Hand-over note: visit to a regional water authority, survey section

They map lake and reservoir beds and log water quality. Today this takes two people and a dinghy. They want an uncrewed solar-electric survey catamaran that runs its lines by itself. Expect two boats a year.

What they need:
- Eight hours at 5 km/h on one charge without counting on the sun, and 10 km/h at the top.
- 12 V batteries and drives. Their permit caps propulsion at 1 kW rated power.
- Turning on the spot among moorings.
- An echo sounder that reads from below the keels, a camera that can look to any side, a wind sensor, satellite positioning and a long-range 2.4 GHz radio.
- Lowering instruments of up to 5 kg to 8 m. These hang under their standard probe: 48 mm across, 190 mm long, 0.9 kg, on 4 mm cable.
- At most 220 kg ready to launch.
- At most 5.2 m by 2.5 m on the trailer, wherever the moving gear stands.
- On a beach or trailer, nothing below the keels.
- Crane lifting with their 1 t shackles, DIN 82101: pin 16 mm, jaw 21 mm.
- One hole in a hull must not sink it.
- Anyone alongside can stop every drive with one push. The drives also stop if the control computer hangs.
- Fresh water, rain, full sun, 0 to 35 °C, wind to 15 m/s.
- Any sensor or radio can be changed on the bank without cutting a cable.

Price: they have about €60,000 per boat, so materials, bought parts and outside work must stay under €30,000, tooling share included.

Our side: a small builder of special craft and machines with wood, metal and plastics workshops, and the usual suppliers for moulding, forming, casting, forging, extrusion, printing and electronics. Neither we nor they laminate with resin.

---

**1. What the day's work asks for**

- Mass: the budget is 170 kg, but my piece-by-piece sum comes to about 193 kg. I size everything on 193.
- Energy: by estimate each motor draws 38 A at 10 km/h, so 2 × 12 V × 38 A = 912 W. Power falls roughly with the cube of speed, which gives about 115 W at 5 km/h. With some 60 W of electronics and 30 W for the sounder's pole just past the keels, eight hours take 1.6 kWh. Fully lowered, the pole drags about 40 N. The drives are 180 N × 2.78 m/s / 912 W = 55% efficient, so this costs 40 × 1.39 / 0.55 = 100 W, or 2.2 kWh in all. Two 12 V, 100 Ah lithium batteries hold 2.4 kWh, but each feeds only its own hull. The starboard one carries 48 of the 60 W: ((115 + 30) / 2 + 48) × 8 h = 0.96 of its 1.2 kWh. With the pole fully lowered it would need 1.24.
- Lifting: if only two of four sling legs carry, each eye sees about 193 × 9.81 / 2 = 950 N upright, the aft ones somewhat more; slanted legs pull harder.

**2. Steering without rudders**

- Two 500 W motors, one per hull and 1.6 m apart, use up the 1 kW exactly. One motor alone turns the boat with 220 N × 0.8 m = 176 N m, even at rest.
- A single 1 kW motor with a rudder loses: it turns the boat only while it also pushes it ahead.
- The cost aim decides against pods of our own. A salt-water trolling motor comes with seals, column, tilt bracket and propeller.
- The propeller needs an estimated 2.0 N m at 10 km/h against 2.2 rated, and 2.9 at rest against 3 peak. Both margins are under a tenth, on estimates: torque must be measured on one motor before release, and if it is higher, the propeller needs less pitch. The driver folds back to 42 A after 10 s.
- Going astern, the tilt latch holds 220 N × 0.552 m = 121 N m, about 1.3 kN at its pin.
- The motor clamps on a 25 mm plywood board, carried behind the transom by two cheeks and a bolted plate.

**3. Two identical hulls from three tools**

- Shells and decks are thermoformed ASA with a 4 mm wall. Welded 2 mm aluminium needs no tools, but over some 4.5 m² a hull it weighs 24 kg against 19, and every edge is a watertight weld in thin sheet.
- Each hull is drawn as two shallow halves on their sides, about 200 deep. Drawn upright in one piece it would be 410 deep and only about 400 wide, and the sheet would thin badly.
- Both hulls use the same right half, left half and deck. Three tools therefore serve both sides, which the cost aim demands at two boats a year.
- The deck's lip overlaps the hull by about 50, with 3 mm of adhesive between, so the joint works in shear.
- Plywood keelsons back the keel weld inside. A 30 × 3 polyurethane band takes the grounding outside.

**4. A hole stays in its room**

- Four bulkheads and a fore frame, all 12 mm plywood, divide each hull. Cables pass through glands or sealed sockets.
- Foam adds about 22 litres a hull. There is no bilge pump; a leak in a room with a hatch raises an alarm and starts the run home.
- A sealed hull that cools by 30 K would see about 10 kPa. On a 410 × 250 hatch opening that is 1 kN, so each hull breathes through a membrane vent, and 3 mm holes high in the bulkheads join its rooms. Only the small stern room, which has no hatch, is shut tight.
- The opening passes the 330 × 175 battery.

**5. Frame**

- Four crossbeams of 40 × 40 × 3 aluminium tube join the hulls with M8 bolts.
- Worst case: one hull is held and the other hangs free. 950 N × 1.5 m, shared evenly by four beams, is 356 N m each. At the bolt holes the section modulus is 3,910 mm³, so the stress is 91 MPa, against about 240 MPa yield for 6061-T6. Fatigue at these notches under wave loads is still to be worked out.
- Sleeves round the bolts keep the tube walls from being crushed.

**6. Solar roof**

- Four semi-flexible 100 W panels of 2 kg each lie on a 1.5 mm aluminium skin over 25 mm tube. Framed glass panels would weigh about three times as much.
- Three panels lie side by side and one lies across the nose. The roof is 1,694 wide and stays within the boat's width.
- At 15 m/s the wind pressure is 138 Pa; on 2.6 m² that is 360 N. Four bolted brackets hold the roof down.

**7. Eyes and ears above the roof**

- A welded arch on two rails carries camera, radio, wind sensor and antennas. Its top is 1.1 m above deck. One forward brace a side stiffens it.
- The camera pans 350° on a hollow-shaft stepper and tilts by servo inside a fixed clear dome, so no moving part needs a seal. The 43 g camera, even 20 mm off its axis, asks 0.01 N m of the servo's 0.06.

**8. Two ways down into the water**

- The sounder sits on a 38 mm pole in a hand clamp. Its travel runs from 0.8 m below the keels to 0.36 m above them.
- The hoist lifts 5.95 kg, or 58 N. On the outer cable layer, at 62 mm, that is 3.6 N m against 5 rated. A self-locking worm gear holds the load without power.
- A wide drum would need a cable guide. This one has a 33 mm barrel and a sheave 550 away, so the cable runs at most 1.5° off square and lays itself.
- The probe's rubber nose seats in a dock under the sheave, which stops it swinging under way.
- The probe's cores end on four screw terminals in the slip ring's collar, under mastic and self-fusing tape. Potted there, the cable would have to be cut to change the probe. For the same reason the dock's home switch has a sealed plug at the gearmotor.

**9. Stopping and cabling**

- Each post of the arch carries a stop station with two red buttons. A single station to starboard would lie 1.4 m in from the port edge, out of easy reach. The two are wired in series, so any button opens the contactors in both hulls and cuts all five drives. A watchdog board in each hull does the same for its side if the controller's heartbeat fails.
- All leads down from the arch but two run through two conduits into the starboard hull; the second stop lead goes to the port deck, and the link between the stop stations crosses on the beam. Their plugs are slim enough to pass conduit and gland, so one device is changed without cutting anything. Other leads into the hulls plug in on the deck.

**Making, at two boats a year**

- Forming tools: hull halves and deck only. Nothing is laminated with resin.
- Router: all plywood, with no tooling.
- Saw, drill jig and TIG: tube frames. Laser and brake: plates, brackets and skins, kept to plain bends.
- Lathe and mill: hoist shaft, drum, bearing blocks, camera base and pole clamp.
- Nylon powder printing: camera housing, yoke and fairlead, whose shapes would otherwise need moulds.
- Bought: motors, batteries, panels, electronics, gearmotor, slip ring, glands and fasteners.

**Assembly**

1. Bond bulkheads, floors and keelsons into a spine. Set it in the right half, close the left half over it, weld the seam and bond on the keel band.
2. Fit pads, hatch frames and eyes to the deck, then bond it on.
3. Fit motor mounts, batteries and electronics.
4. Bolt on beams, then the arch.
5. Fit hoist, fairlead, sounder and solar roof.
6. Fit the arch equipment, feed its leads down and plug them in.
7. Clamp on the motors.

Service: the fore hatches lie partly under the roof. Their lids slide out sideways; for larger work the roof comes off by four plugs and four bolts.

**Check against the brief**

- Eight hours at 5 km/h: on paper the starboard battery, which empties first, gives 0.96 of its 1.2 kWh with the sounder just below the keels, where it must stay on full days; to be tested. That is for calm air. The 0.24 kWh left covers 24 N of wind drag, which 15 m/s puts on 0.17 m², less than the boat's front: eight hours against such wind are missed, and near 0 °C the cells give less. This needs larger batteries, unless the authority wants full days in light wind only.
- 10 km/h: an estimated 180 N of thrust is available there; the hulls' drag must be worked out against it, then tested.
- 12 V and 1 kW: met as rated power, 2 × 500 W. At full throttle from rest the motors draw about 2 × 12 V × 55 A = 1.3 kW for up to 10 s.
- Turning on the spot: met by opposed thrust; the motor running ahead alone gives 176 N m.
- Sounder below the keels: met, by up to 0.8 m. At 5 km/h the lowered pole puts about 30 N m on its clamp. Drag is four times that at 10 km/h, so it must be raised for fast passages.
- Wind and positioning: met, both sensors are on the arch. Radio: fitted, but its range isn't shown; a link budget for their largest lake is to be worked out. Camera: missed in part, as the radio's antenna, 75 mm thick and 250 mm away, hides about 17° straight to starboard, and the sounder's pole, when fully raised, about 5° off the port bow; the boat has to turn to show what lies there. The pan also has a 10° gap aft, which the picture's width has to cover. Question to the authority: will turning the boat do, or must the camera go on a mast in the middle of the arch, some 1 m higher, to look over the antenna? The model has no such mast.
- 5 kg to 8 m: met, with 10 m of cable.
- 220 kg: about 193 by estimate, 23 over my own budget; to be weighed.
- 5.2 × 2.5 m: met, 4.6 m at the worst motor tilt, and 2.23 m wide with both motors swivelled outwards (2.02 m with them straight).
- Nothing below the keels: met once motors and pole are raised, 0.23 and 0.36 m clear, which is done by hand. Instruments longer than 0.19 m must also come off the docked probe.
- Shackles: met, 17 mm hole for the 16 mm pin, in a 20 mm eye for the 21 mm jaw. A proof lift is to be done.
- One hole: I estimate 5° of trim, with water 115 mm below the deck at the hatches; to be tested. A flooded aft room also costs that hull its drive, and a flooded starboard fore room costs the controller and with it both drives. Question to the authority: may the boat then drift until fetched, or must these units stand higher?
- Stopping: met for a hung computer, and for anyone alongside, as two buttons lie within 0.6 m of the boat's edge on either side.
- Weather: to be worked out and then tested, above all steering in 15 m/s wind and the heat in the closed hulls under full sun.
- Changing devices: met. The radios, wind sensor, positioning and the hoist's home switch unplug. The sounder comes off with its pole, and the camera with its whole head. The probe leaves with its cable, once the collar's tape is off and four terminals and the drum's cable clip are undone; the collar is then taped afresh.
- Cost: not costed; quotes and tooling share must be summed against the €30,000 before release. Bought motors, identical hulls and tool-free processes elsewhere serve it. The three forming tools are the dearest choice here. How thin the sheet gets at the bilge must be measured on the first pull.

design.py (build123d, millimetres) builds the pieces and their assembly, and ends with product, the parts list, where each made piece names the folder of its shop programs. Its other words: bodies: what moves as one, the first standing still; joins: how the copies of a body hold; joints: a tree, each at 0 in the pose drawn; stops: copies that meet at the end of a range; couples: gears, screws, belts and cables; springs: their two ends; cables: drawn only; order: each copy with the way it comes from, and how far; show: about six seconds of the product at work; digs: goes into the ground; yearly: how many are made in a year; spec: the ratings, loads, sizes and flows of such a product; drives: what moves each axis; tools: tool points with their payload; balances: it walks, flies, swims or balances. Part 1 of 6:

FILE: design.py
"""Uncrewed solar survey catamaran. x runs forward from the transoms, y to port, z up from the skeg tips."""

import math
from collections import namedtuple
from functools import cache

from build123d import *


ON = (Align.CENTER, Align.CENTER, Align.MIN)
UNDER = (Align.CENTER, Align.CENTER, Align.MAX)
UP, DOWN, FORE, AFT, PORT, STBD = (0, 0, 1), (0, 0, -1), (1, 0, 0), (-1, 0, 0), (0, 1, 0), (0, -1, 0)
BOTH = (-1, 1)
CLEAR = {2: 2.4, 3: 3.4, 4: 4.5, 5: 5.5, 6: 6.6, 8: 9}  # clearance holes
PITCH = {2: 0.4, 3: 0.5, 4: 0.7, 5: 0.8, 6: 1, 8: 1.25, 10: 1.5, 12: 1.5, 25: 1.5}  # M12 and M25 are the fine threads of cable glands
LEAD_IN = 0.5  # chamfer at the mouth of a seat
EDGE_BREAK = 0.5  # chamfer on cut edges that a hand meets
PILOT = 3  # for 4 and 4.2 mm screws that cut their own thread
Bore = namedtuple("Bore", "at along d depth tap", defaults=(0,))  # a drilled hole; tap: length of its thread

DECK_Z, HULL_Y = 570, 800
SKIN = 4
STEM_X, WIDEST_X = 3590, 1350
SHEER_AFT, SHEER_MAX, SHEER_STEM = 140, 200, 14  # half widths at the deck
STEM_RAKE, STEM_R, TRANSOM_R = 6.5, 11, 14
LIP_DEPTH, LIP_BOND, LIP_DRAFT, DECK_END = 56, 3, 3, 0.5  # the lip laps the hull's top band, with LIP_BOND for the adhesive
LIP_OUT = SKIN + LIP_BOND
LIP_R, DECK_NOSE_R = 8, 18  # radii that the hot sheet can follow
KNUCKLE_Z, KNUCKLE_R, DEADRISE = -62, 60, 2  # where the flare turns into the top band; the bottom's draft
RUN_ON, RAMP, RAMP_R = 10, 30, 20  # waste of a formed half: past the keel, and on a ramp above the sheer
PLY, PAD_PLY, BOARD_PLY = 12, 18, 25
GLUE_GAP, WELD_GAP = 0.2, 0.15
BEAM_X = (273, 958, 1513, 2465)
BEAM_PAD = (58, 280)
BEAM_BOLT_Y = 100
EYE_X, EYE, EYE_HOLE, EYE_BOLT_X = (170, 2995), (110, 66, 20), 17, 35  # takes a 1 t shackle DIN 82101: pin 16, jaw 21
EYE_REACH, EYE_SEAT, EYE_COUNTERBORE = 62, 30, 14  # the reach is from an eye to its bulkhead
BULKHEAD_X = (*(x - BEAM_PAD[0] / 2 - PLY for x in BEAM_X), EYE_X[1] - EYE_REACH - PLY)  # aft faces
EYE_PAD = (BULKHEAD_X[0] - SKIN - PAD_PLY - GLUE_GAP, 140)  # spans the stern room
STATION_X = (*BULKHEAD_X[:3], *(x + PLY for x in BULKHEAD_X[3:]))  # the face of each bulkhead at which the hull is smallest
# Hull lines: x, half width at the chine, depth, bilge radius; under water
LINES = ((0, 122, 215, 50), (STATION_X[0], 134, 256, 64), (STATION_X[1], 153, 350, 100), (STATION_X[2], 153, 392, 110),
         (1950, 138, 408, 104), (STATION_X[3], 110, 410, 85), (STATION_X[4], 66, 402, 52), (STEM_X - STEM_R, 14, 378, 13))
FLOOR_Z, FLOOR_W, HOUSING_DEPTH = (-200, -295, -220), 210, 4
KEELSON_H, KEELSON_ARCS, KEEL_BAND, KEEL_BAND_X = 45, 3, (30, 3), (20, 3500)  # inside and outside the keel's seam
DRAIN_X, DRAIN_Y, DRAIN_D, DRAIN_L, DRAIN_FLANGE = (200, 880, 1435, 2200), 30, 16, 10, (28, 2.5)  # at the low point of each room aft of the bow bulkhead
LIMBER_X, LIMBER_R = (*DRAIN_X, BULKHEAD_X[2] + 50), 12  # let bilge water across the keelson to drain and leak probe
BREATHER_D, BREATHER_Z = 3, -31  # lets air from room to room, well above the water in a flooded one
HULL_VENT_X, HULL_VENT_D, HULL_VENT_BACK, HULL_VENT_HEX, HULL_VENT_CAP = 2360, 32, 10, (40, 7), (38, 15)  # M32 x 1.5, under the panel carrier
CABLE_WAY_D, CABLE_WAY_Y, CABLE_WAY_Z, LANE_R, LANES = 50, 120, -80, 15.5, 10  # M50 x 1.5
TRANSIT_FLATS, TRANSIT_H, TRANSIT_BACK = 55, 18, 19
Transit = namedtuple("Transit", "hull side bulkheads cables")  # cables: the diameter in each lane that is used
TRANSITS = {
    "Starboard drive transit": Transit(0, 1, (1,), {4: 8, 6: 8, 7: 4, 8: 5}),
    "Starboard charge transit": Transit(0, 1, (2,), {0: 3, 1: 4, 2: 4, 3: 4, 4: 5, 6: 5, 7: 4, 8: 3, 9: 3}),
    "Starboard service transit": Transit(0, -1, (1, 2), {0: 4, 1: 4, 2: 4, 3: 4, 6: 5}),
    "Port drive transit": Transit(1, 1, (1,), {4: 8, 6: 8, 7: 4, 8: 5, 9: 4}),
    "Port charge transit": Transit(1, 1, (2,), {4: 5, 6: 5, 7: 4, 9: 4}),
    "Port service transit": Transit(1, -1, (1, 2), {0: 4, 3: 4, 6: 5}),
}
STEM_FOAM, AFT_FOAM, STERN_FOAM = (460, 120, 36, 280), (540, 104, 38, 72), (190, 210, 160)
FOAM_TOP, AFT_FOAM_X, AFT_FOAM_Y = -40, 830, 12
HATCH_X = (675, 1230, 1790)
LID, LID_R, LID_EDGE_R = (480, 320), 12, 3
COAMING, COAMING_R, COAMING_H, COAMING_SLOPE, COAMING_FOOT_R = (430, 270), 28, 7, 55, 12
LID_GROOVE_W, LID_GROOVE_H, LID_GROOVE_IN = 14, 6, 3
GASKET_T, GASKET_W, LID_GAP, LID_SPACER = 5, 20, 3.5, (8, 5.3)  # closed-cell sponge, squeezed by 30%
FRAME_W, FRAME_LAND, FRAME_REBATE = 23, 13.5, 1
LID_SCREWS, LID_SCREW_L = [(i * x, y) for i in BOTH for x, y in ((160, -148), (228, 0), (160, 148))], 35
SPIGOT_AT, SPIGOT_HOLE = (-20, 86), 34
SPIGOT_FLANGE, SPIGOT_NECK, WEEP_D = (68, 6), 25, 3
CONDUIT_D, CONDUIT_BORE = 36, 29
BOOT_LAP, BOOT_L, BOOT_WALL, BOOT_TIP = 20, 30, 1.5, 18  # the tape that shuts the aft conduit's mouth
GLAND_D, GLAND_BACK, GLAND_FLATS, GLAND_HEX, GLAND_BORE = 25, 9, 30, 6, 17.8  # M25 x 1.5, under each conduit lid
GLAND_NECK, GLAND_SEAL, GLAND_H, GLAND_SQUEEZE = (27, 20), (21.6, 15), 26, 1
SOCKETS = [(360, -25), (360, 25), *((2080 + 50 * k, 0) for k in range(5))]  # two for the motor, two for the panels, three for signals
SOCKET_D, SOCKET_HOLE, SOCKET_FLANGE, SOCKET_BACK, SOCKET_NECK = 16, 16.2, 3, 14, 9  # M16 x 1.5 at both ends
PLUG_D, PLUG_L, ELBOW_Z, ELBOW_L = 22, 36, 24, 34
HARNESS_D, HARNESS_BACK, HARNESS_PLUG = 8, 19, (11, 30)  # each lead of the arch has a plug of its own, slim enough to pass conduit and gland
HARNESS_AT = ([(1, y, z, AFT) for z in (-45, -72) for y in (60, 36, 12)], [(1, -40, -55, FORE), (2, -40, -55, AFT)])  # for each conduit's leads: bulkhead, y, z, face
ISOLATOR_AT, ISOLATOR, ISOLATOR_NECK, ISOLATOR_STUD_Y = (360, 100), (56, 56, 45), (22, 14), 16
TEE_HOLE = {5: 6.5, 8: 10}

# ---- Motor mounts on the transoms
TRANSOM_PLATE = (260, 170)
TRANSOM_BOLTS = [(y, z) for y in (-50, 50) for z in (-60, -130)]
CHEEK, CHEEK_Y, CHEEK_SCREW_Z = (172, 145), 91, (-20, -72, -125)
MOTOR_BOARD, BOARD_TOP = (208, 245), 100
CHEEK_STRIP, CHEEK_STRIP_Z = (90, 26, 6), -38
BOARD_X = -PAD_PLY - CHEEK[0] - BOARD_PLY  # aft face

# ---- Frame of 40 x 40 x 3 tube
TUBE, TUBE_WALL = 40, 3
END_BEAM_L, MID_BEAM_L = 1950, 2020
RAIL_Y, RAIL_X = 520, (870, 1555)
SLEEVE_D, SLEEVE_WALL, SLEEVE_HOLE = 12, 1.5, 12.2  # round the M8 bolts
BOLT_SLEEVE_D, BOLT_SLEEVE_WALL, BOLT_SLEEVE_HOLE = 9, 1, 9.2  # round the M6 bolts
SLEEVE_NIP = 0.5  # a sleeve that passes the wall to be clamped is so much short, and its bolt grips that wall first
BEAM_TOP = DECK_Z + TUBE
RAIL_TOP = BEAM_TOP + TUBE
ARCH_X, ARCH_H = 1040, 1000  # height from the rails to the middle of the top bar
BAR_TOP = RAIL_TOP + ARCH_H + TUBE / 2
BRACE_RISE = 305
BRACE_L = BRACE_RISE * math.sqrt(2)
BRACE_BOLTS = (35, 85, BRACE_L - 90, BRACE_L - 40)  # along the brace, from the post
POST_BOLTS = (25, 60, 268, 325)  # above the rail
RAIL_BOLTS = (-35, 35, 280, 345)  # ahead of the post
PLATE_T, GUSSET_EDGE = 3, 14

# ---- Panel carrier: origin on top of the frame, in the middle of its aft edge
CARRIER_X, CARRIER_Z, CARRIER_SLOPE = 1560, 678.5, 2.5
SPAR, SPAR_WALL, CARRIER_SKIN = 25, 2, 1.5
WELD_VENT_D, WELD_VENT_IN = 3, 40  # in each tube that is welded shut, so far from its fore end
CARRIER_HALF, MAIN_L, NOSE_L, NOSE_TAPER = 847, 1075, 565, 28
PANEL, PANEL_PITCH, PANEL_INSET = (1050, 540, 2.5), 555, (10, 5)
PANEL_SCREWS = [(x, y) for x in (-475, 0, 475) for y in (-260, 260)]
CLINCH = {4: (7.9, 2, 5.4, 0.9), 6: (11, 4, 8.7, 0.9)}  # self-clinching nuts: body, its height, shank, its length
CELL, CELL_CORNER, CELL_SHIFT = 125, 13, 15
JUNCTION, JUNCTION_X = (32, 110, 16), -505
BRACKET_W, BRACKET_H, BRACKET_EDGE = 36, 28, 16
CARRIER_PAD, CARRIER_PAD_X = (20, SPAR, 5), BEAM_X[3] - 5

# ---- Equipment on the arch
ANTENNA_Y, ANTENNA_Z, ANTENNA_D, ANTENNA_L, ANTENNA_BASE = -635, 1490, 75, 1150, 120
ANTENNA_BOLTS = (25, 95)  # above the antenna's foot
RADIO, RADIO_Z, RADIO_BOLTS = (80, 30, 165), 1222, (45, 115)
HANGER_T, HANGER_W, HANGER_STEP = 2, 36, 20
WIND_Z, WIND_BASE, WIND_LUG = 1490, (34, 44, 130), (20, 76, 18)
U_BOLT_Z, U_BOLT_HALF, U_BOLT_END = 60, 29, 34  # above the base's foot; half the legs' pitch; their ends ahead of the post
WIND_REACH, WIND_RISE, WIND_HEAD, VANE_HEADING = 320, 328, (26, 64), 45
STOP_Z, STOP_BOX, STOP_BOLTS, STOP_PITCH = 1005, (64, 100, 104), (25, 80), 48
GNSS_Y, GNSS = -125, (40, 44, 14)
TAPE_W, TAPE_T, TAPE_LEADS, POST_TAPES_Z = 15, 0.6, 5, (997, 1620)  # three turns of tape, and the room that the leads take in them
WHIPS, WHIP_BASE = {"Emergency whip": (-502, 160), "Cellular whip": (-468, 110)}, (26, 20)  # place on the top bar and height
ACTION_Y, ACTION_X, ACTION_W, ACTION_LIFT = -60, 95, 44, 42
POLE_Y, POLE_D, POLE_WALL, POLE_Z = -200, 38, 3, (280, 1565)
POLE_CLAMP, POLE_OFF, POLE_BOLT_Y, PINCH_Y, PINCH_STUD = (28, 84, 40), 30, 21, 34, 50  # each of the two halves, with 4 between them
POLE_X = BEAM_X[2] - TUBE / 2 - POLE_OFF
POLE_CAP_H, POLE_CAP_PLUG, POLE_LEAD_Z, POLE_LEAD_D = 16, 14, 1538, 10
POLE_COLLAR, POLE_COLLAR_Z = (45, 20), 1500  # keeps the loosened pole from dropping through its clamp

# ---- Steerable camera: origin on the top bar
CAMERA_Y = -386
BASE_D, BASE_H, BASE_SPIGOT, BASE_BOLT_Y = 120, 14, 18, 30
BASE_GLANDS, BASE_VENT, SMALL_GLAND_D = ((32, 11), (32, -11)), (-32, 0), 12  # M12 x 1.5, beside the top bar
HOUSING_D, HOUSING_H, HOUSING_WALL, HOUSING_TOP, HOUSING_R, HOUSING_LEAD_IN = 116, 88, 4, 5, 6, 1.5
RING_CORD, RING_GROOVE = 4, (3.2, 5.2)  # both O-rings: depth under the bore, which squeezes them by 20%, and width
BASE_RING, BASE_RING_Z, DOME_RING, DOME_RING_Z = 100, 26.5, 80, 3.4  # bore and height of each
DOME_D, DOME_H, DOME_WALL, DOME_LIP, DOME_LEAD_IN = 92, 82, 3, 1, (0.8, 2)
DOME_SEAT, DOME_PILOT = (87, 9), (75, 7.5)  # the bored mouth; the pilot's bore and height
DOME_FLANGE, DOME_SCREW_R, DOME_BOSS = 108, 50, (10, 10)
PAN_MAX, PAN_STOP_R, PAN_STOP_T = 175, 28, 2.4
HOUSING_Z = BASE_H + HOUSING_H
STEPPER, STEPPER_HOLES, STEPPER_PILOT, STEPPER_SHAFT = (42, 34), 31, 22, (8, 5, 20)  # NEMA 17 face
YOKE_Z, YOKE_D, YOKE_HUB, YOKE_H = HOUSING_Z + 3, 70, 26, 12
TILT_Z, SERVO_Y = 152, 20
SERVO, SERVO_EARS, SERVO_OUT, HORN = (22.8, 12.2), (-19.2, 8.6), 13.8, (16, 7, 3)  # micro servo, and its two-armed horn
CAMERA, CRADLE_T, HORN_SINK, HORN_FLOOR = (24, 34, 48), 3, 1.7, 1
TRIPOD = (6.35, 9.5, 1.27)  # 1/4-20 screw: diameter, length, pitch
CAMERA_SIDE = SERVO_Y - SERVO_OUT - HORN_FLOOR - CRADLE_T

# ---- Drives, two bought trolling motors: origin on the tilt axis
PIVOT_X, PIVOT_Z = BOARD_X - 30, DECK_Z + BOARD_TOP + 22
SEAT_X, SEAT_Z = BOARD_X - PIVOT_X, DECK_Z + BOARD_TOP - PIVOT_Z  # the board's aft upper edge
RIB_Y, RIB_T, QUADRANT_R, BACK_T = 26, 14, 100, 12
HOOK_X, HOOK_T, CLAMP_Z, CLAMP_SCREW_L = (118, 150), 26, -70, 150
CLAMP_Y = RIB_Y + HOOK_T / 2
PAD_D, PAD_H, PAD_BALL, PAD_BALL_Z = 28, 10, 9, 7  # each pad swivels on the ball end of its screw, and is closed over it
TILT_MAX, TILT_STEP = 90, 15
COLUMN_X, COLUMN_D, COLUMN_L = -50, 29, 995
BLOCK_TOP, BLOCK_BOTTOM, SLEEVE_TOP, COLUMN_SLEEVE_D, COLLAR_H = 26, -118, 75, 40, 44
PRINT_PLAY, RUN_PLAY = 0.3, 0.6  # of plastic seats, and of plastic pieces that slide or turn
KNOB_BOSS_D, KNOB_BOSS_OUT, KNOB_STUD, COLLAR_KNOB_Z = 18, 27.5, 16, 32
LOCK_X, LOCK_Z, LOCK_EARS, LOCK_SLIT, LOCK_PLAY, LONG_STUD = COLUMN_X - 23.5, 52, (18, 30, 22), 3, 0.1, 30
LATCH_X, LATCH_Z, LATCH_TRAVEL, LATCH_PIN = -19, -92, 13, (8, 80)
LATCH_D, LATCH_HEAD, LATCH_TAIL = 12, (20, 6), 9
LATCH_LEVER = ((-12, 0), (-12, 14), (-22, 24), (-33, 24), (-33, 72), (-62, 72), (-62, 23), (-42, 23), (-27, 8), (-27, 0))  # reaches out past the bracket's ribs
SPRING_D, SPRING_WIRE, SPRING_L = 16, 1.2, 28  # fitted length; 40 when free
# Head: height, half depth, half width, offset ahead of the column
HEAD_ROWS = ((262, 21, 22, 48), (310, 27, 33, 48), (370, 33, 45, 50), (430, 35, 49, 51), (480, 30, 41, 49), (512, 19, 25, 46), (526, 7, 9, 44))
SOCKET_L, HEAD_KNOB_Z, HEAD_HINGE, SEAM = 100, 430, (44, 62), 1  # the hinge's diameter and width; width and depth of a seam
TILLER_D, TILLER_L, TILLER_GROOVES, TILLER_GROOVE = 34, 167, (25, 50, 75, 100), (3, 1.5)
LEAD_D, LEAD_PITCH = 6, 9  # 10 mm2 motor leads

# ---- Pods: z runs aft from the column, x up; under water
POD_Z, POD_D, NOSE_DOME_Z, POD_SEAMS, TAIL_END, COLUMN_SEAT = -552, 90, -18, (45, 175), 250, 5
SHAFT_D, SHAFT_Z, THREAD_D, THREAD_Z = 12, (200, 312), 10, 290
DRIVE_PIN, DRIVE_PIN_Z = (4, 30), 260
HUB_Z, HUB_D, NUT_Z = (254, 314), (80, 40), 294
# Propeller 9 x 3 inch: on full throttle 220 N at rest (1690 rpm, 2.9 N m, 55 A), and 90 N at 10 km/h (1840 rpm, 2 N m, 38 A)
PROP_PITCH, BLADE_Z = 76, 280
BLADE_ROWS = ((20, 30, 7), (45, 32, 4.5), (70, 28, 3), (95, 20, 2), (108, 13, 1.5), (115, 6, 1.2))  # radius, chord, thickness
SKEG_T, SKEG_OUTLINE = 8, ((-40, 182), (-40, 244), (-140, 246), (-140, 222))
COLUMN_FOOT = POD_Z + COLUMN_SEAT
COLUMN_TOP = COLUMN_FOOT + COLUMN_L
DEPTH_TRAVEL = BLOCK_BOTTOM - POD_Z - POD_D / 2

# ---- Hoist under the front beam: origin on its axis in the middle of its frame
HOIST_Y, HOIST_DROP, HOIST_HALF, HOIST_W, HOIST_SHIFT, HOIST_BELOW, HOIST_BOLT_Y, HOIST_EAR_X = -460, 80, 70, 116, 10, 46, 40, 35
HOIST_X, HOIST_Z = BEAM_X[3] - HOIST_SHIFT, DECK_Z - HOIST_DROP
BEARING = (12, 28, 8)  # 6001
BEARING_SEAT_D, BEARING_RELIEF_D = BEARING[1] - 0.01, 24  # M7
BLOCK_D, BLOCK_T, BLOCK_SEAT_L, BLOCK_BORE, BLOCK_PILOT, EAR_T = 88, 15, 11, 18, 25, 6
HOIST_FACE = HOIST_HALF + PLATE_T + BLOCK_T
DRUM_CORE, DRUM_FLANGE, DRUM_Z, DRUM_CHEEK, DRUM_HUB = 96, 150, (6, 51), 6, (30, HOIST_HALF - 0.5)
HOIST_SHAFT_Z, HOIST_PIN_Z, OUTPUT_PIN = (-HOIST_FACE, HOIST_FACE + 58), (60, HOIST_FACE + 50), (4, 20)
CIRCLIP_GROOVE, CIRCLIP_PLAY = (11.5, 1.1), 0.5  # DIN 471 12 x 1, ahead of the fore bearing; the play takes up the bent frame's scatter
CIRCLIP_T, CIRCLIP_BACK, CIRCLIP_LUG, CIRCLIP_GAP, CIRCLIP_HOLE = 1, 1.8, (3.4, 3.3), 3.3, 1.7
CIRCLIP_Z = BLOCK_SEAT_L - HOIST_FACE - BEARING[2] - CIRCLIP_PLAY  # the groove's inner flank
SLIP_RING_D, SLIP_RING_L, ROTOR_COLLAR, CORE_SEAT = 44, 32, (32, 16), (5, 4)  # the last: width and depth of the seat of each terminal screw
HOIST_CABLE_D, HOIST_PAY_OUT, WINDING_PITCH = 4, 10000, 4.1
LAYERS, LAYER_TURNS, DEAD_TURNS = 4, 8, 4  # the flanges stand 11 above the full drum, and 2 under the frame, so that no turn can leave it
LAYER_R = [DRUM_CORE / 2 + (k + 0.5) * HOIST_CABLE_D for k in range(LAYERS)]
ANCHOR_R, ANCHOR_D, ANCHOR_SLOPE = LAYER_R[0] + 1.5, 6, 30  # the slanted hole by which the cable's end passes the flange
CLIP, CLIP_Y, CLIP_SCREW_X = (10, 1), -20, 37.5  # width and wall of the clip that holds it there

# ---- Fairlead on the front beam's aft face: origin on the hanging cable, level with the sheave's axle.
FAIRLEAD_X, FAIRLEAD_Y, FAIRLEAD_Z = HOIST_X - sum(DRUM_Z) / 2, 120, DECK_Z + TUBE / 2  # 550 from the drum: the fleet angle is 1.5 degrees at most
SHEAVE_R, SHEAVE_D, SHEAVE_W, SHEAVE_BUSH = 30, 66, 12, (12, 14)  # to the cable's middle; over the rims
FAIRLEAD_FACES = (-SHEAVE_BUSH[1] / 2 - 6, BEAM_X[3] - TUBE / 2 - FAIRLEAD_X)
FAIRLEAD_BOLTS, FAIRLEAD_LUG, SHEAVE_GUARD = (-SHEAVE_R, 22), 20, (68, 78)
DOCK_EYE, DOCK_SEAT_Z, DOCK_CONE, DOCK_BORE, DOCK_WALL, DOCK_MOUTH_Z, DOCK_BELL, DOCK_R = 8, -40, 30, 52, 4, -170, (80, 24), 20
HOME_SWITCH, HOME_PLAY, HOME_SWITCH_Z, HOME_BOSS = (8, 38), 0.3, -72, (16, 50)
PROBE, PROBE_NECK, STOPPER_TIP = (48, 190), (16, 22), 14

# ---- Electrics on the floors, in hull coordinates
BATTERY, BATTERY_POSTS = (330, 175, 220), ((-125, 55), (125, 55))
POST_D, FUSE_LUG, FUSE_BODY, FUSE_X, FUSE_STUD_Y, FUSE_STUD_H = 18, 3, (30, 48, 22), 29, 12, 12
COVER_WALL, COVER_GRIP = 2, 0.2  # of the soft boots over both posts
MINUS_LEADS, MINUS_Z = ((-5, 8), (1.6, 5), (6.7, 5)), 1  # place and diameter of the leads that lie side by side on the minus post
TRAY_T, TRAY_L, TRAY_H = 2, 400, 40
WEBBING, STRAP_EYE, STRAP_SLOT, BUCKLE = (38, 1.5), (14, 70, 10), (40, 2.5), (50, 46, 9)
STRAP_EYE_X, STRAP_SCREW_Y = BATTERY[0] / 2 + 2 + STRAP_EYE[0] / 2, 27
STRAP_SCREWS = [(i * STRAP_EYE_X, j * STRAP_SCREW_Y) for i in BOTH for j in BOTH]
PCB, PCB_AT, PCB_HOLES, PCB_HOLE_D, PCB_PILOT = (80, 60, 1.6), (545, 52), [(i * 35, j * 25) for i in BOTH for j in BOTH], 3.2, 2.2
PCB_PLUGS = {"supply": (-24, -24), "coil": (0, -24), "stop": (24, -24), "leak": (-24, 24), "drive": (0, 24), "bus": (24, 24)}  # each under its gland
BOX, BOX_WALL, BOX_BOSS, BOX_LID, BOX_POST_R, BOX_GROOVE, BOX_GASKET = (115, 90, 50), 3, (6, 5), 4, 8, (2.6, 1.6), 2
BOX_SCREWS = [(i * (BOX[0] / 2 - 5), j * (BOX[1] / 2 - 5)) for i in BOTH for j in BOTH]
Unit = namedtuple("Unit", "floor x y size terminals")  # screwed down through an ear at each end
UNIT_EAR, UNIT_BASE, TERMINAL_H = 9, 3, 8
UNITS = {
    "Motor driver": Unit(0, 555, -52, (120, 90, 45), {"plus": (48, -30), "minus": (48, 30), "motor 0": (-48, -25), "motor 1": (-48, 25), "control": (48, 0)}),
    "Contactor": Unit(0, 705, -50, (56, 44, 56), {"in": (16, -8), "out": (-16, -8), "coil": (0, 13)}),
    "Breaker": Unit(0, 820, -50, (60, 48, 38), {"in": (20, 0), "out": (-20, 0)}),
    "Service breaker": Unit(0, 820, 50, (60, 48, 38), {"in": (20, 0), "out": (-20, 0)}),
    "Charge controller": Unit(2, 1660, 45, (110, 100, 40), {"plus": (-44, -15), "minus": (-44, 15), "panel 0": (44, -15), "panel 1": (44, 15)}),
    "Fuse block": Unit(0, 692, 50, (100, 60, 32), {"service in": (40, 0), "switched in": (40, -20), "minus": (40, 20), "switched": (-40, -24),
                                                   "load 0": (-40, -12), "load 1": (-40, 0), "load 2": (-40, 12), "board": (-40, 24)}),
    "Controller": Unit(2, 1880, -55, (178, 88, 64), {"supply": (-76, -28), "motor supply": (-76, 0), "bus": (-76, 28), "emergency": (-58, -28), "wind": (-58, 0),
                                                     "satellite": (-58, 28), "sounder": (58, -28), "probe": (58, 0), "pan and tilt": (58, 28),
                                                     "link": (76, -14), "network": (76, 14)}),
    "Router": Unit(2, 1930, 52, (90, 86, 28), {"supply": (-35, -25), "camera": (-35, 0), "radio": (-35, 25), "network": (35, -15), "antenna": (35, 15)}),
    "Emergency radio": Unit(2, 1660, -58, (80, 70, 45), {"supply": (-30, -15), "antenna": (-30, 15), "data": (30, 0)}),
    "Navigation unit": Unit(2, 1820, -58, (70, 60, 30), {"supply": (-25, -12), "bus in": (-25, 12), "bus out": (25, 0)}),
    "Hoist driver": Unit(2, 1935, 52, (70, 60, 30), {"supply": (-26, -12), "bus": (-26, 12), "link": (26, -12), "motor": (26, 12)}),
    "Board box": Unit(0, *PCB_AT, BOX, {}),
}
SHARED_UNITS = ("Motor driver", "Contactor", "Breaker", "Service breaker", "Charge controller", "Fuse block", "Board box")
OWN_UNITS = (("Controller", "Router", "Emergency radio"), ("Navigation unit", "Hoist driver"))  # starboard, port
LEAK_PROBE, LEAK_Y, LEAK_RISE = (12, 40, 24), 35, 24  # beside the keelson, so high above the keel


def facing(at, way):
    """A place whose +z points the given way: for a screw, the side of its head."""
    return Location(Plane(origin=at, z_dir=way))


def lying(at, x, y):
    """A place given by the ways of its x and y axes."""
    return Location(Plane(origin=at, x_dir=x, z_dir=Vector(x).cross(Vector(y))))


def polar(r, angle):
    return r * math.cos(math.radians(angle)), r * math.sin(math.radians(angle))


def drill(bores):
    """Cuts drilled holes into the part being built. A thread is drawn at its major diameter."""
    holes = []
    for bore in bores:
        core = (bore.d - PITCH[bore.d] if bore.tap else bore.d) / 2
        mouth = [(bore.d / 2, 0), (bore.d / 2, bore.tap), (core, bore.tap)] if bore.tap else [(core, 0)]
        half = Face(Wire.make_polygon([(r, 0, z) for r, z in ((0, 0), *mouth, (core, bore.depth), (0, bore.depth + 0.6 * core))]))
        holes.append(facing(bore.at, bore.along) * Solid.revolve(half, 360, Axis.Z))
    if holes:
        add(holes, mode=Mode.SUBTRACT)


def turned(profile, mode=Mode.ADD):
    """Adds to the part being built a body of revolution about z, from (radius, z) corners."""
    with BuildSketch(Plane.XZ) as half:
        with BuildLine():
            Polyline(*profile, close=True)
        make_face()
    revolve(half.sketch, Axis.Z, mode=mode)


def stepped(d, end, shoulder, beyond, edge=1):
    """Turned profile of a chamfered end, up to its shoulder and out to the diameter beyond."""
    return [(d / 2 - edge, end), (d / 2, end + math.copysign(edge, shoulder - end)), (d / 2, shoulder), (beyond / 2, shoulder)]


def seated(d, mouth, floor, beyond, edge=LEAD_IN):
    """Turned profile of a bore with a lead-in, down to its floor and in to the diameter beyond."""
    return [(d / 2 + edge, mouth), (d / 2, mouth + math.copysign(edge, floor - mouth)), (d / 2, floor), (beyond / 2, floor)]


def ring(outside, inside, start, end):
    """A plain tube or disc along z."""
    with BuildPart() as part:
        turned([(inside / 2, start), (outside / 2, start), (outside / 2, end), (inside / 2, end)])
    return part.part


def tapped_face(holes, d, depth):
    """Cuts a bought unit's tapped holes, given as (mouth, way in), into the part being built."""
    add([facing(at, way) * Solid.make_cylinder(d / 2, depth) for at, way in holes], mode=Mode.SUBTRACT)


def stock(size, wall, start, end, mitres=(0, 0), bores=()):
    """Square tube along x, sawn with mitres across y, and drilled."""
    lean = [math.tan(math.radians(m)) * size / 2 for m in mitres]
    with BuildPart() as tube:
        with BuildSketch():
            Polygon((start - lean[0], -size / 2), (end - lean[1], -size / 2), (end + lean[1], size / 2), (start + lean[0], size / 2), align=None)
        extrude(amount=size / 2, both=True)
        with Locations(((start + end) / 2, 0, 0)):
            Box(end - start + 2 * size, size - 2 * wall, size - 2 * wall, mode=Mode.SUBTRACT)
        drill(bores)
    return tube.part


def panel(size, thickness, radius=0, holes=()):
    """A rectangular board on z = 0 with through holes (x, y, diameter)."""
    with BuildPart() as board:
        with BuildSketch():
            RectangleRounded(*size, radius) if radius else Rectangle(*size)
            for x, y, d in holes:
                with Locations((x, y)):
                    Circle(d / 2, mode=Mode.SUBTRACT)
        extrude(amount=thickness)
    return board.part


def folded(corners, thickness, width):
    """A strip bent to an inside radius of one thickness; corners (x, z) lie on its middle line."""
    with BuildPart() as strip:
        with BuildLine(Plane.XZ) as middle:
            FilletPolyline(*corners, radius=1.5 * thickness)
        with BuildSketch(Plane(middle.wire() @ 0, x_dir=PORT, z_dir=middle.wire() % 0)):
            Rectangle(width, thickness)
        sweep(path=middle.wire())
    return strip.part


# ======== Hulls ========

def sheer(x):
    """Half width of the hull at the deck: two circular arcs that meet at its widest place."""
    end, half = (0, SHEER_AFT) if x < WIDEST_X else (STEM_X, SHEER_STEM)
    radius = ((end - WIDEST_X) ** 2 + (SHEER_MAX - half) ** 2) / (2 * (SHEER_MAX - half))
    return SHEER_MAX - radius + math.sqrt(radius ** 2 - (x - WIDEST_X) ** 2)


def hull_section(line, inset=0):
    """Half a station in (y, z), run on at both ends: bottom, round bilge, flared side and the top band, which lies parallel to the deck's lip."""
    x, chine, depth, bilge = line
    rise, lean, run_on = math.tan(math.radians(DEADRISE)), math.tan(math.radians(LIP_DRAFT)), RUN_ON + 2 * inset
    corners = [Vector(-run_on, -depth - run_on * rise), Vector(chine, chine * rise - depth), *(Vector(sheer(x) - z * lean, z) for z in (KNUCKLE_Z, SKIN))]
    corners.append(Vector(-run_on, SKIN + (corners[-1].X + run_on) / math.tan(math.radians(RAMP))))
    outs = [Vector(b.Y - a.Y, a.X - b.X).normalized() for a, b in zip(corners, corners[1:])]
    edges, last = [], corners[0] - outs[0] * inset
    for corner, radius, a, b in zip(corners[1:], (bilge, KNUCKLE_R, RAMP_R), outs, outs[1:]):
        centre = corner - (a + b) * radius / (1 + a.dot(b))
        turn = [centre + out * (radius - inset) for out in (a, (a + b).normalized(), b)]
        edges += [Edge.make_line(last, turn[0]), Edge.make_three_point_arc(*turn)]
        last = turn[2]
    end = corners[-1] - outs[-1] * inset
    return Wire([*edges, Edge.make_line(last, end), Edge.make_line(end, edges[0] @ 0)])


@cache
def hull_body(inset):
    """The solid left half of a hull with its waste, or with an inset the room inside it."""
    stem = Plane((STEM_X, 0, -SKIN), x_dir=PORT, z_dir=(math.cos(math.radians(STEM_RAKE)), 0, -math.sin(math.radians(STEM_RAKE))))
    stem, radius = stem.shift_origin(stem.from_local_coords((0, SKIN))), STEM_R - inset
    nose = [stem.offset(radius * math.sin(angle) - STEM_R) * hull_section(LINES[-1], STEM_R - radius * math.cos(angle))
            for angle in map(math.radians, range(10, 91, 20))]
    body = Solid.make_loft([*(Plane.YZ.offset(line[0]) * hull_section(line, inset) for line in LINES[:-1]), nose[0]])
    if inset:
        body = body.split(Plane.YZ.offset(inset), Keep.TOP)
    body = body.fillet(TRANSOM_R - inset, body.faces().sort_by(Axis.X)[0].edges().sort_by(Axis.Y)[1:])
    return body + Solid.make_loft(nose)


def hull_bottom(x, y=0, inset=0):
    """The point of the left half's bottom under this place, and the way out of the hull there."""
    return min(hull_body(inset).find_intersection_points(Axis((x, y, -DECK_Z), UP)), key=lambda hit: hit[0].Z)


DRAINS = [hull_bottom(x, DRAIN_Y) for x in DRAIN_X]


def hull_bores(side):
    return [*(Bore((0, y, z), FORE, CLEAR[8], SKIN + 1) for y, z in TRANSOM_BOLTS if y * side > 0),
            *(Bore(tuple(at + out), tuple(-out), DRAIN_D + 0.2, SKIN + 2) for at, out in DRAINS if side > 0)]


@cache
def make_hull_shell(side):
    """The left (1) or right (-1) half. The two are welded along stem, keel and transom; keelsons and transom pad back the seam, and the keel band covers it."""
    outside, room = hull_body(0), hull_body(SKIN)
    with BuildPart() as shell:
        add(outside)
        add(room, mode=Mode.SUBTRACT)
        split(bisect_by=Plane.XY.offset(-SKIN - GLUE_GAP), keep=Keep.BOTTOM)
        split(bisect_by=Plane.XZ.offset(-WELD_GAP / 2), keep=Keep.BOTTOM)
        if side < 0:
            mirror(about=Plane.XZ, mode=Mode.REPLACE)
        drill(hull_bores(side))
    return shell.part


@cache
def make_keel_band():
    """As it lies bonded on the keel: it takes the wear of grounding, and is a second seal over the weld."""
    (width, thickness), (start, end) = KEEL_BAND, KEEL_BAND_X
    keel = [hull_bottom(start + (end - start) * k / 40)[0] - Vector(0, 0, GLUE_GAP) for k in range(41)]
    with BuildPart() as band:
        with BuildSketch(Plane.XZ):
            with BuildLine():
                upper, lower = (Spline(*[(at.X, at.Z - down) for at in keel]) for down in (0, thickness))
                for t in (0, 1):
                    Line(upper @ t, lower @ t)
            make_face()
        extrude(amount=width / 2, dir=(0, *polar(1, DEADRISE)))
        mirror(about=Plane.XZ)
    return band.part


def inside_section(line, inset):
    """A whole station up to the deck, so far inside the hull's outer face."""
    with BuildSketch() as section:
        add(Face(hull_section(line, inset)))
        with Locations((0, -SKIN)):
            Rectangle(2 * SHEER_MAX, line[2], align=(Align.MIN, Align.MAX), mode=Mode.INTERSECT)
        mirror(about=Plane.YZ)
    return section.sketch


def deck_body(inset, bottom, top):
    """The solid deck with its lip and hatch coamings, run on past the transom; with an inset, the room under it."""
    out, shift = LIP_OUT - inset - bottom * math.tan(math.radians(LIP_DRAFT)), inset * math.tan(math.radians(COAMING_SLOPE / 2))
    with BuildPart() as body:
        with BuildSketch(Plane.XY.offset(bottom)) as plan:
            with BuildLine():
                for side in BOTH:
                    for stations in ((-2 * LIP_DEPTH, WIDEST_X / 2, WIDEST_X), (WIDEST_X, 2 * WIDEST_X, STEM_X + out)):
                        ThreePointArc(*[(x, side * (sheer(x) + out)) for x in stations])
                for x in (-2 * LIP_DEPTH, STEM_X + out):
                    Line((x, -sheer(x) - out), (x, sheer(x) + out))
            make_face()
            fillet(plan.vertices().filter_by(lambda v: abs(v.X - WIDEST_X) > 1), DECK_NOSE_R + out - LIP_OUT)
        extrude(amount=-inset - bottom, dir=UP, taper=LIP_DRAFT)
        fillet(body.edges().group_by(Axis.Z)[-1], LIP_R - inset)
        with BuildSketch(Plane.XY.offset(-inset)):
            with Locations(*[(x, 0) for x in HATCH_X]):
                RectangleRounded(*(size - 2 * shift for size in COAMING), COAMING_R - shift)
        extrude(amount=top + inset, taper=90 - COAMING_SLOPE)
        flat = body.faces().filter_by(Plane.XY).filter_by_position(Axis.Z, -inset - 0.1, -inset + 0.1)[0]
        fillet([edge for foot in flat.inner_wires() for edge in foot.edges()], COAMING_FOOT_R + inset)
    return body.part


DECK_BORES = [Bore((x, y, 0), DOWN, d, SKIN + 1) for x, y, d in (
    *((x, side * BEAM_BOLT_Y, CLEAR[8]) for x in BEAM_X for side in BOTH),
    *((x + side * EYE_BOLT_X, 0, CLEAR[8]) for x in EYE_X for side in BOTH),
    *((x + dx, y, CLEAR[5]) for x in HATCH_X for dx, y in LID_SCREWS),
    *((x, y, SOCKET_HOLE) for x, y in SOCKETS), (*ISOLATOR_AT, ISOLATOR_NECK[0] + 0.5), (HULL_VENT_X, 0, HULL_VENT_D + 0.5))]


@cache
def make_deck():
    outside, room = deck_body(0, -LIP_DEPTH, COAMING_H), deck_body(SKIN, -LIP_DEPTH - 10, COAMING_H + 10)
    with BuildPart() as deck:
        add(outside)
        add(room, mode=Mode.SUBTRACT)
        split(bisect_by=Plane.YZ.offset(DECK_END))
        drill(DECK_BORES)
    return deck.part


def room_span(number):
    """The ends of a room's floor and keelson, in their housings. The rooms are counted from the stern bulkhead."""
    return BULKHEAD_X[number] + PLY - HOUSING_DEPTH, BULKHEAD_X[number + 1] + HOUSING_DEPTH


def keelson_top(number, x):
    """The battery's keelson reaches up to its floor; the others stay under theirs."""
    return FLOOR_Z[1] - PLY if number == 1 else min(hull_bottom(x)[0].Z + SKIN + KEELSON_H, FLOOR_Z[0] - PLY)


def keelson_foot(number):
    """Points (x, z) of its lower edge, a glue line above the shell."""
    (start, end), steps = room_span(number), 2 * KEELSON_ARCS
    return [Vector(x, hull_bottom(x, PAD_PLY / 2, SKIN)[0].Z + GLUE_GAP) for x in (start + (end - start) * k / steps for k in range(steps + 1))]


@cache
def make_keelson(number):
    """Stands on the keel's seam from bulkhead to bulkhead."""
    (start, end), foot = room_span(number), keelson_foot(number)
    corners = [at - foot[0] for at in (*foot, *(Vector(x, keelson_top(number, x)) for x in (end, start)))]
    with BuildPart() as keelson:
        with BuildSketch():
            with BuildLine():
                for k in range(KEELSON_ARCS):
                    ThreePointArc(*corners[2 * k:2 * k + 3])
                Polyline(*corners[-3:], corners[0])
            make_face()
            for x in LIMBER_X:
                if start < x < end:
                    with Locations(Vector(x, hull_bottom(x, 0, SKIN)[0].Z) - foot[0]):
                        Circle(LIMBER_R, mode=Mode.SUBTRACT)
        extrude(amount=PAD_PLY, dir=UP)
    return keelson.part


def bulkhead_face(number, sockets=False):
    """x to starboard, y up. Each hole but the breather is shut by a gland or a socket."""
    section = inside_section(next(line for line in LINES if line[0] == STATION_X[number]), SKIN + GLUE_GAP)
    with BuildSketch() as face:
        add(section)
        if number > 0:
            with Locations((0, BREATHER_Z)):
                Circle(BREATHER_D / 2, mode=Mode.SUBTRACT)
        if number in (1, 2):
            with Locations(*[(side * CABLE_WAY_Y, CABLE_WAY_Z) for side in BOTH]):
                Circle(CABLE_WAY_D / 2 + 0.25, mode=Mode.SUBTRACT)
        if sockets:
            with Locations(*[(-y, z) for leads in HARNESS_AT for bulkhead, y, z, _ in leads if bulkhead == number]):
                Circle(HARNESS_D / 2 + 0.1, mode=Mode.SUBTRACT)
    return face.sketch


def housings(number, fore):
    """The blind grooves for keelson and floor in a bulkhead's fore or aft face."""
    room = number if fore else number - 1
    if room not in range(len(BULKHEAD_X) - 1):
        return []
    x = room_span(room)[0 if fore else 1]
    low, high = hull_bottom(x)[0].Z + SKIN, keelson_top(room, x) + 1
    return [Pos(0, (low + high) / 2) * SlotCenterToCenter(high - low, PAD_PLY + GLUE_GAP, rotation=90),
            *(Pos(0, z - PLY / 2) * SlotCenterToCenter(FLOOR_W, PLY + GLUE_GAP) for z in FLOOR_Z[room:room + 1])]


@cache
def make_bulkhead(number, sockets=False):
    """Watertight: bonded all round, with no limber hole. Its fore face lies on z = 0."""
    face, grooves = bulkhead_face(number, sockets), {0: housings(number, fore=True), PLY: housings(number, fore=False)}
    with BuildPart() as bulkhead:
        extrude(face, PLY, dir=UP)
        for z, slots in grooves.items():
            for slot in slots:
                extrude(Pos(0, 0, z) * slot, HOUSING_DEPTH, both=True, mode=Mode.SUBTRACT)
    return bulkhead.part


def unit_screws(name):
    unit = UNITS[name]
    return [(unit.x + side * (unit.size[0] / 2 + UNIT_EAR), unit.y) for side in BOTH]


@cache
def make_floor(number, side=0):
    """Aft, battery or fore floor, with pilot holes for what stands on it."""
    start, end = room_span(number)
    holes = [(*at, PILOT) for name in SHARED_UNITS + OWN_UNITS[side] if UNITS[name].floor == number for at in unit_screws(name)]
    holes += [(HATCH_X[1] + x, y, PILOT) for x, y in STRAP_SCREWS if number == 1]
    return panel((end - start, FLOOR_W), PLY, holes=[(x - (start + end) / 2, y, d) for x, y, d in holes])


@cache
def make_beam_pad():
    return panel(BEAM_PAD, PAD_PLY, 6, [(0, side * BEAM_BOLT_Y, TEE_HOLE[8]) for side in BOTH])


@cache
def make_eye_pad():
    """Bonded to the deck and to the bulkhead beside its eye, and aft to the transom pad as well."""
    return panel(EYE_PAD, PAD_PLY, 6, [(EYE_REACH - EYE_PAD[0] / 2 + side * EYE_BOLT_X, 0, TEE_HOLE[8]) for side in BOTH])


@cache
def make_transom_pad():
    """Backs the whole flat of the transom, and is the deck's land there."""
    section = inside_section(LINES[0], TRANSOM_R)
    with BuildPart() as pad:
        with BuildSketch():
            add(section)
            with Locations(*TRANSOM_BOLTS):
                Circle(TEE_HOLE[8] / 2, mode=Mode.SUBTRACT)
        extrude(amount=PAD_PLY, dir=UP)
    return pad.part


@cache
def make_foam_wedge(length, wide, narrow, height):
    with BuildPart() as foam:
        with BuildSketch():
            Polygon((0, -wide / 2), (length, -narrow / 2), (length, narrow / 2), (0, wide / 2), align=None)
        extrude(amount=-height)
    return foam.part


@cache
def make_stern_foam():
    with BuildPart() as foam:
        Box(*STERN_FOAM, align=UNDER)
    return foam.part


def hatch_opening(width):
    """The outline that lies so far inside a lid's edge."""
    with BuildSketch() as opening:
        RectangleRounded(LID[0] - 2 * width, LID[1] - 2 * width, COAMING_R + GASKET_W - width + 4)
    return opening.sketch


def hatch_ring(thickness, width, hole):
    opening = hatch_opening(width)
    with BuildPart() as frame:
        with BuildSketch():
            RectangleRounded(*LID, LID_R)
            add(opening, mode=Mode.SUBTRACT)
            with Locations(*LID_SCREWS):
                Circle(hole / 2, mode=Mode.SUBTRACT)
        extrude(amount=thickness)
    return frame.part


@cache
def make_hatch_frame():
    """Bonded under the deck, and rebated where the sheet turns up into the coaming."""
    plain, rebate = hatch_ring(PLY, FRAME_W, TEE_HOLE[5]), hatch_opening(FRAME_LAND)
    with BuildPart() as frame:
        add(plain)
        with BuildSketch(Plane.XY.offset(PLY)):
            add(rebate)
        extrude(amount=-FRAME_REBATE, mode=Mode.SUBTRACT)
    return frame.part


@cache
def make_hatch_gasket():
    """Drawn at its free thickness; the lid is screwed down onto a spacer in each hole."""
    return hatch_ring(GASKET_T, GASKET_W, LID_SPACER[0])


@cache
def make_hatch_lid(conduit=False):
    with BuildPart() as lid:
        add(panel(LID, PAD_PLY, LID_R, [(*at, CLEAR[5]) for at in LID_SCREWS] + [(*SPIGOT_AT, SPIGOT_HOLE)] * conduit))
        fillet(lid.faces().sort_by(Axis.Z)[-1].outer_wire().edges(), LID_EDGE_R)
        with BuildSketch():  # groove over the coaming
            for grow, mode in ((-LID_GROOVE_IN, Mode.ADD), (-LID_GROOVE_IN - 2 * LID_GROOVE_W, Mode.SUBTRACT)):
                RectangleRounded(COAMING[0] + grow, COAMING[1] + grow, COAMING_R + grow / 2, mode=mode)
        extrude(amount=LID_GROOVE_H, mode=Mode.SUBTRACT)
    return lid.part


SPIGOT_TOP = SPIGOT_FLANGE[1] + SPIGOT_NECK
SPIGOT_ENDS = stepped(SPIGOT_HOLE - 0.2, -PAD_PLY, 0, SPIGOT_FLANGE[0], LEAD_IN), stepped(CONDUIT_BORE - 0.1, SPIGOT_TOP, SPIGOT_FLANGE[1], SPIGOT_FLANGE[0])
SPIGOT_THREAD = Bore((0, 0, -PAD_PLY), UP, GLAND_D, PAD_PLY + SPIGOT_TOP + 1, tap=GLAND_BACK + 5)
SPIGOT_WEEPS = [Bore((side * SPIGOT_FLANGE[0] / 2, 0, SPIGOT_FLANGE[1] / 2), (-side, 0, 0), WEEP_D, SPIGOT_FLANGE[0] / 2 - 8) for side in BOTH]


@cache
def make_conduit_spigot():
    """Tapped from below for the gland. Two weep holes let whatever gets into the conduit out onto the lid."""
    with BuildPart() as spigot:
        turned([(0, -PAD_PLY), *SPIGOT_ENDS[0], *SPIGOT_ENDS[1][::-1], (0, SPIGOT_TOP)])
        drill([SPIGOT_THREAD, *SPIGOT_WEEPS])
    return spigot.part


# Middle lines of the two conduits, from the top of their spigots
CONDUIT_PATHS = (((0, 0, 0), (18, 6, 52), (88, 26, 124), (228, 82, 222), (345, 140, 330)),
                 ((0, 0, 0), (0, -5, 125), (0, 36, 238), (0, 138, 284), (0, 234, 246), (0, 282, 162)))
CONDUIT_LEADS = (tuple((*polar(5.2, 15 + 60 * k), d) for k, d in enumerate((4, 4, 4, 3, 3, 3))), ((-4, 0, 4), (3.5, 0, 5)))  # place and diameter of each cable


def conduit_line(number):
    points = CONDUIT_PATHS[number]
    return Edge.make_spline([Vector(p) for p in points], [Vector(UP), (Vector(points[-1]) - Vector(points[-2])).normalized()])


def conduit_section(number, t):
    """A section of a conduit, carried along it from the spigot without twist."""
    line = conduit_line(number)
    return Location(line @ t, Vector(UP).cross(line % t), Vector(UP).get_angle(line % t))


@cache
def make_conduit(number):
    with BuildPart() as conduit:
        with BuildSketch() as wall:
            Circle(CONDUIT_D / 2)
            Circle(CONDUIT_BORE / 2, mode=Mode.SUBTRACT)
        extrude(amount=-SPIGOT_NECK)
        sweep(wall.sketch, conduit_line(number))
    return conduit.part

@cache
def make_conduit_boot():
    """Self-fusing tape over a bed of mastic, wound from the conduit's end onto its leads; the mouth lies on z = 0."""
    outside = CONDUIT_D / 2 + BOOT_WALL
    with BuildPart() as boot:
        turned([(0, 0), (CONDUIT_D / 2 - 0.1, 0), (CONDUIT_D / 2 - 0.1, -BOOT_LAP), (outside, -BOOT_LAP), (outside, 2 * BOOT_WALL), (BOOT_TIP / 2, BOOT_L), (0, BOOT_L)])
        for x, y, d in CONDUIT_LEADS[0]:
            with Locations((x, y, BOOT_L)):
                Hole(d / 2)
    return boot.part


EYE_BORES = [Bore((side * EYE_BOLT_X, 0, EYE[2] / 2), PORT, CLEAR[8], EYE_SEAT + 1) for side in BOTH]


@cache
def make_lifting_eye():
    """Its two screws go in from above, so that they can be checked and changed."""
    width, height, thickness = EYE
    with BuildPart() as eye:
        with BuildSketch():
            with BuildLine():
                Polyline((-width / 2, height - width / 2), (-width / 2, 0), (width / 2, 0), (width / 2, height - width / 2))
                ThreePointArc((width / 2, height - width / 2), (0, height), (-width / 2, height - width / 2))
            make_face()
            with Locations((0, height / 2)):
                Circle(EYE_HOLE / 2, mode=Mode.SUBTRACT)
        extrude(amount=thickness, dir=UP)
        with Locations(*[facing((side * EYE_BOLT_X, EYE_SEAT, thickness / 2), PORT) for side in BOTH]):
            Cylinder(EYE_COUNTERBORE / 2, height, align=ON, mode=Mode.SUBTRACT)
        drill(EYE_BORES)
    return eye.part


CHEEK_SCREWS = [(side * CHEEK_Y, z) for side in BOTH for z in CHEEK_SCREW_Z]
WOOD_HEAD = 8
CHEEK_BORES = [Bore((side * CHEEK[0] / 2, z + CHEEK[1] / 2, PAD_PLY / 2), (-side, 0, 0), PILOT, 35) for side in BOTH for z in CHEEK_SCREW_Z]


def screwed_to_cheeks(size, thickness, top, holes=()):
    """A board whose upper edge lies at top above the deck, countersunk for the screws into the cheeks."""
    middle = top - size[1] / 2
    with BuildPart() as board:
        add(panel(size, thickness, 6, [(y, z - middle, d) for y, z, d in holes]))
        with Locations(*[(y, z - middle, thickness) for y, z in CHEEK_SCREWS]):
            CounterSinkHole(CLEAR[4] / 2, WOOD_HEAD / 2, counter_sink_angle=90)
    return board.part


@cache
def make_transom_plate():
    return screwed_to_cheeks(TRANSOM_PLATE, PAD_PLY, 0, [(y, z, CLEAR[8]) for y, z in TRANSOM_BOLTS])


@cache
def make_motor_board():
    return screwed_to_cheeks(MOTOR_BOARD, BOARD_PLY, BOARD_TOP)


@cache
def make_mount_cheek():
    with BuildPart() as cheek:
        Box(*CHEEK, PAD_PLY, align=ON)
        drill(CHEEK_BORES)
    return cheek.part


@cache
def make_cheek_strip():
    return panel(CHEEK_STRIP[:2], CHEEK_STRIP[2], 2)


# ======== Frame and arch ========

def through(x, way, d=BOLT_SLEEVE_HOLE, size=TUBE):
    """A hole through both walls of a tube."""
    return Bore(tuple(Vector(x, 0, 0) - Vector(way) * size / 2), way, d, size + 1)


def sleeved(x, way=DOWN):
    """A bolt hole whose first wall lets a crush sleeve in."""
    hole = through(x, way, CLEAR[8])
    return [hole, Bore(hole.at, way, SLEEVE_HOLE, TUBE_WALL + 1)]


def weld_vent(end):
    """Lets the hot air out as the last seam is closed."""
    return [through(end - WELD_VENT_IN, UP, WELD_VENT_D, SPAR)]


HULL_BOLTS_Y = [hull * HULL_Y + side * BEAM_BOLT_Y for hull in BOTH for side in BOTH]
HULL_BOLT_BORES = [bore for y in HULL_BOLTS_Y for bore in sleeved(y)]
RAIL_BOLT_BORES = [bore for side in BOTH for bore in sleeved(side * RAIL_Y)]
Cut = namedtuple("Cut", "size wall start end mitres bores", defaults=((0, 0), ()))
NOSE_IN = math.tan(math.radians(NOSE_TAPER))
NOSE_HALF = CARRIER_HALF - NOSE_L * NOSE_IN
NOSE_EDGE_L = (NOSE_L - SPAR) / math.cos(math.radians(NOSE_TAPER))
FRONT_BRACKET_X = (BEAM_X[3] - CARRIER_X) / math.cos(math.radians(CARRIER_SLOPE)) + SPAR / 2 * math.tan(math.radians(CARRIER_SLOPE))
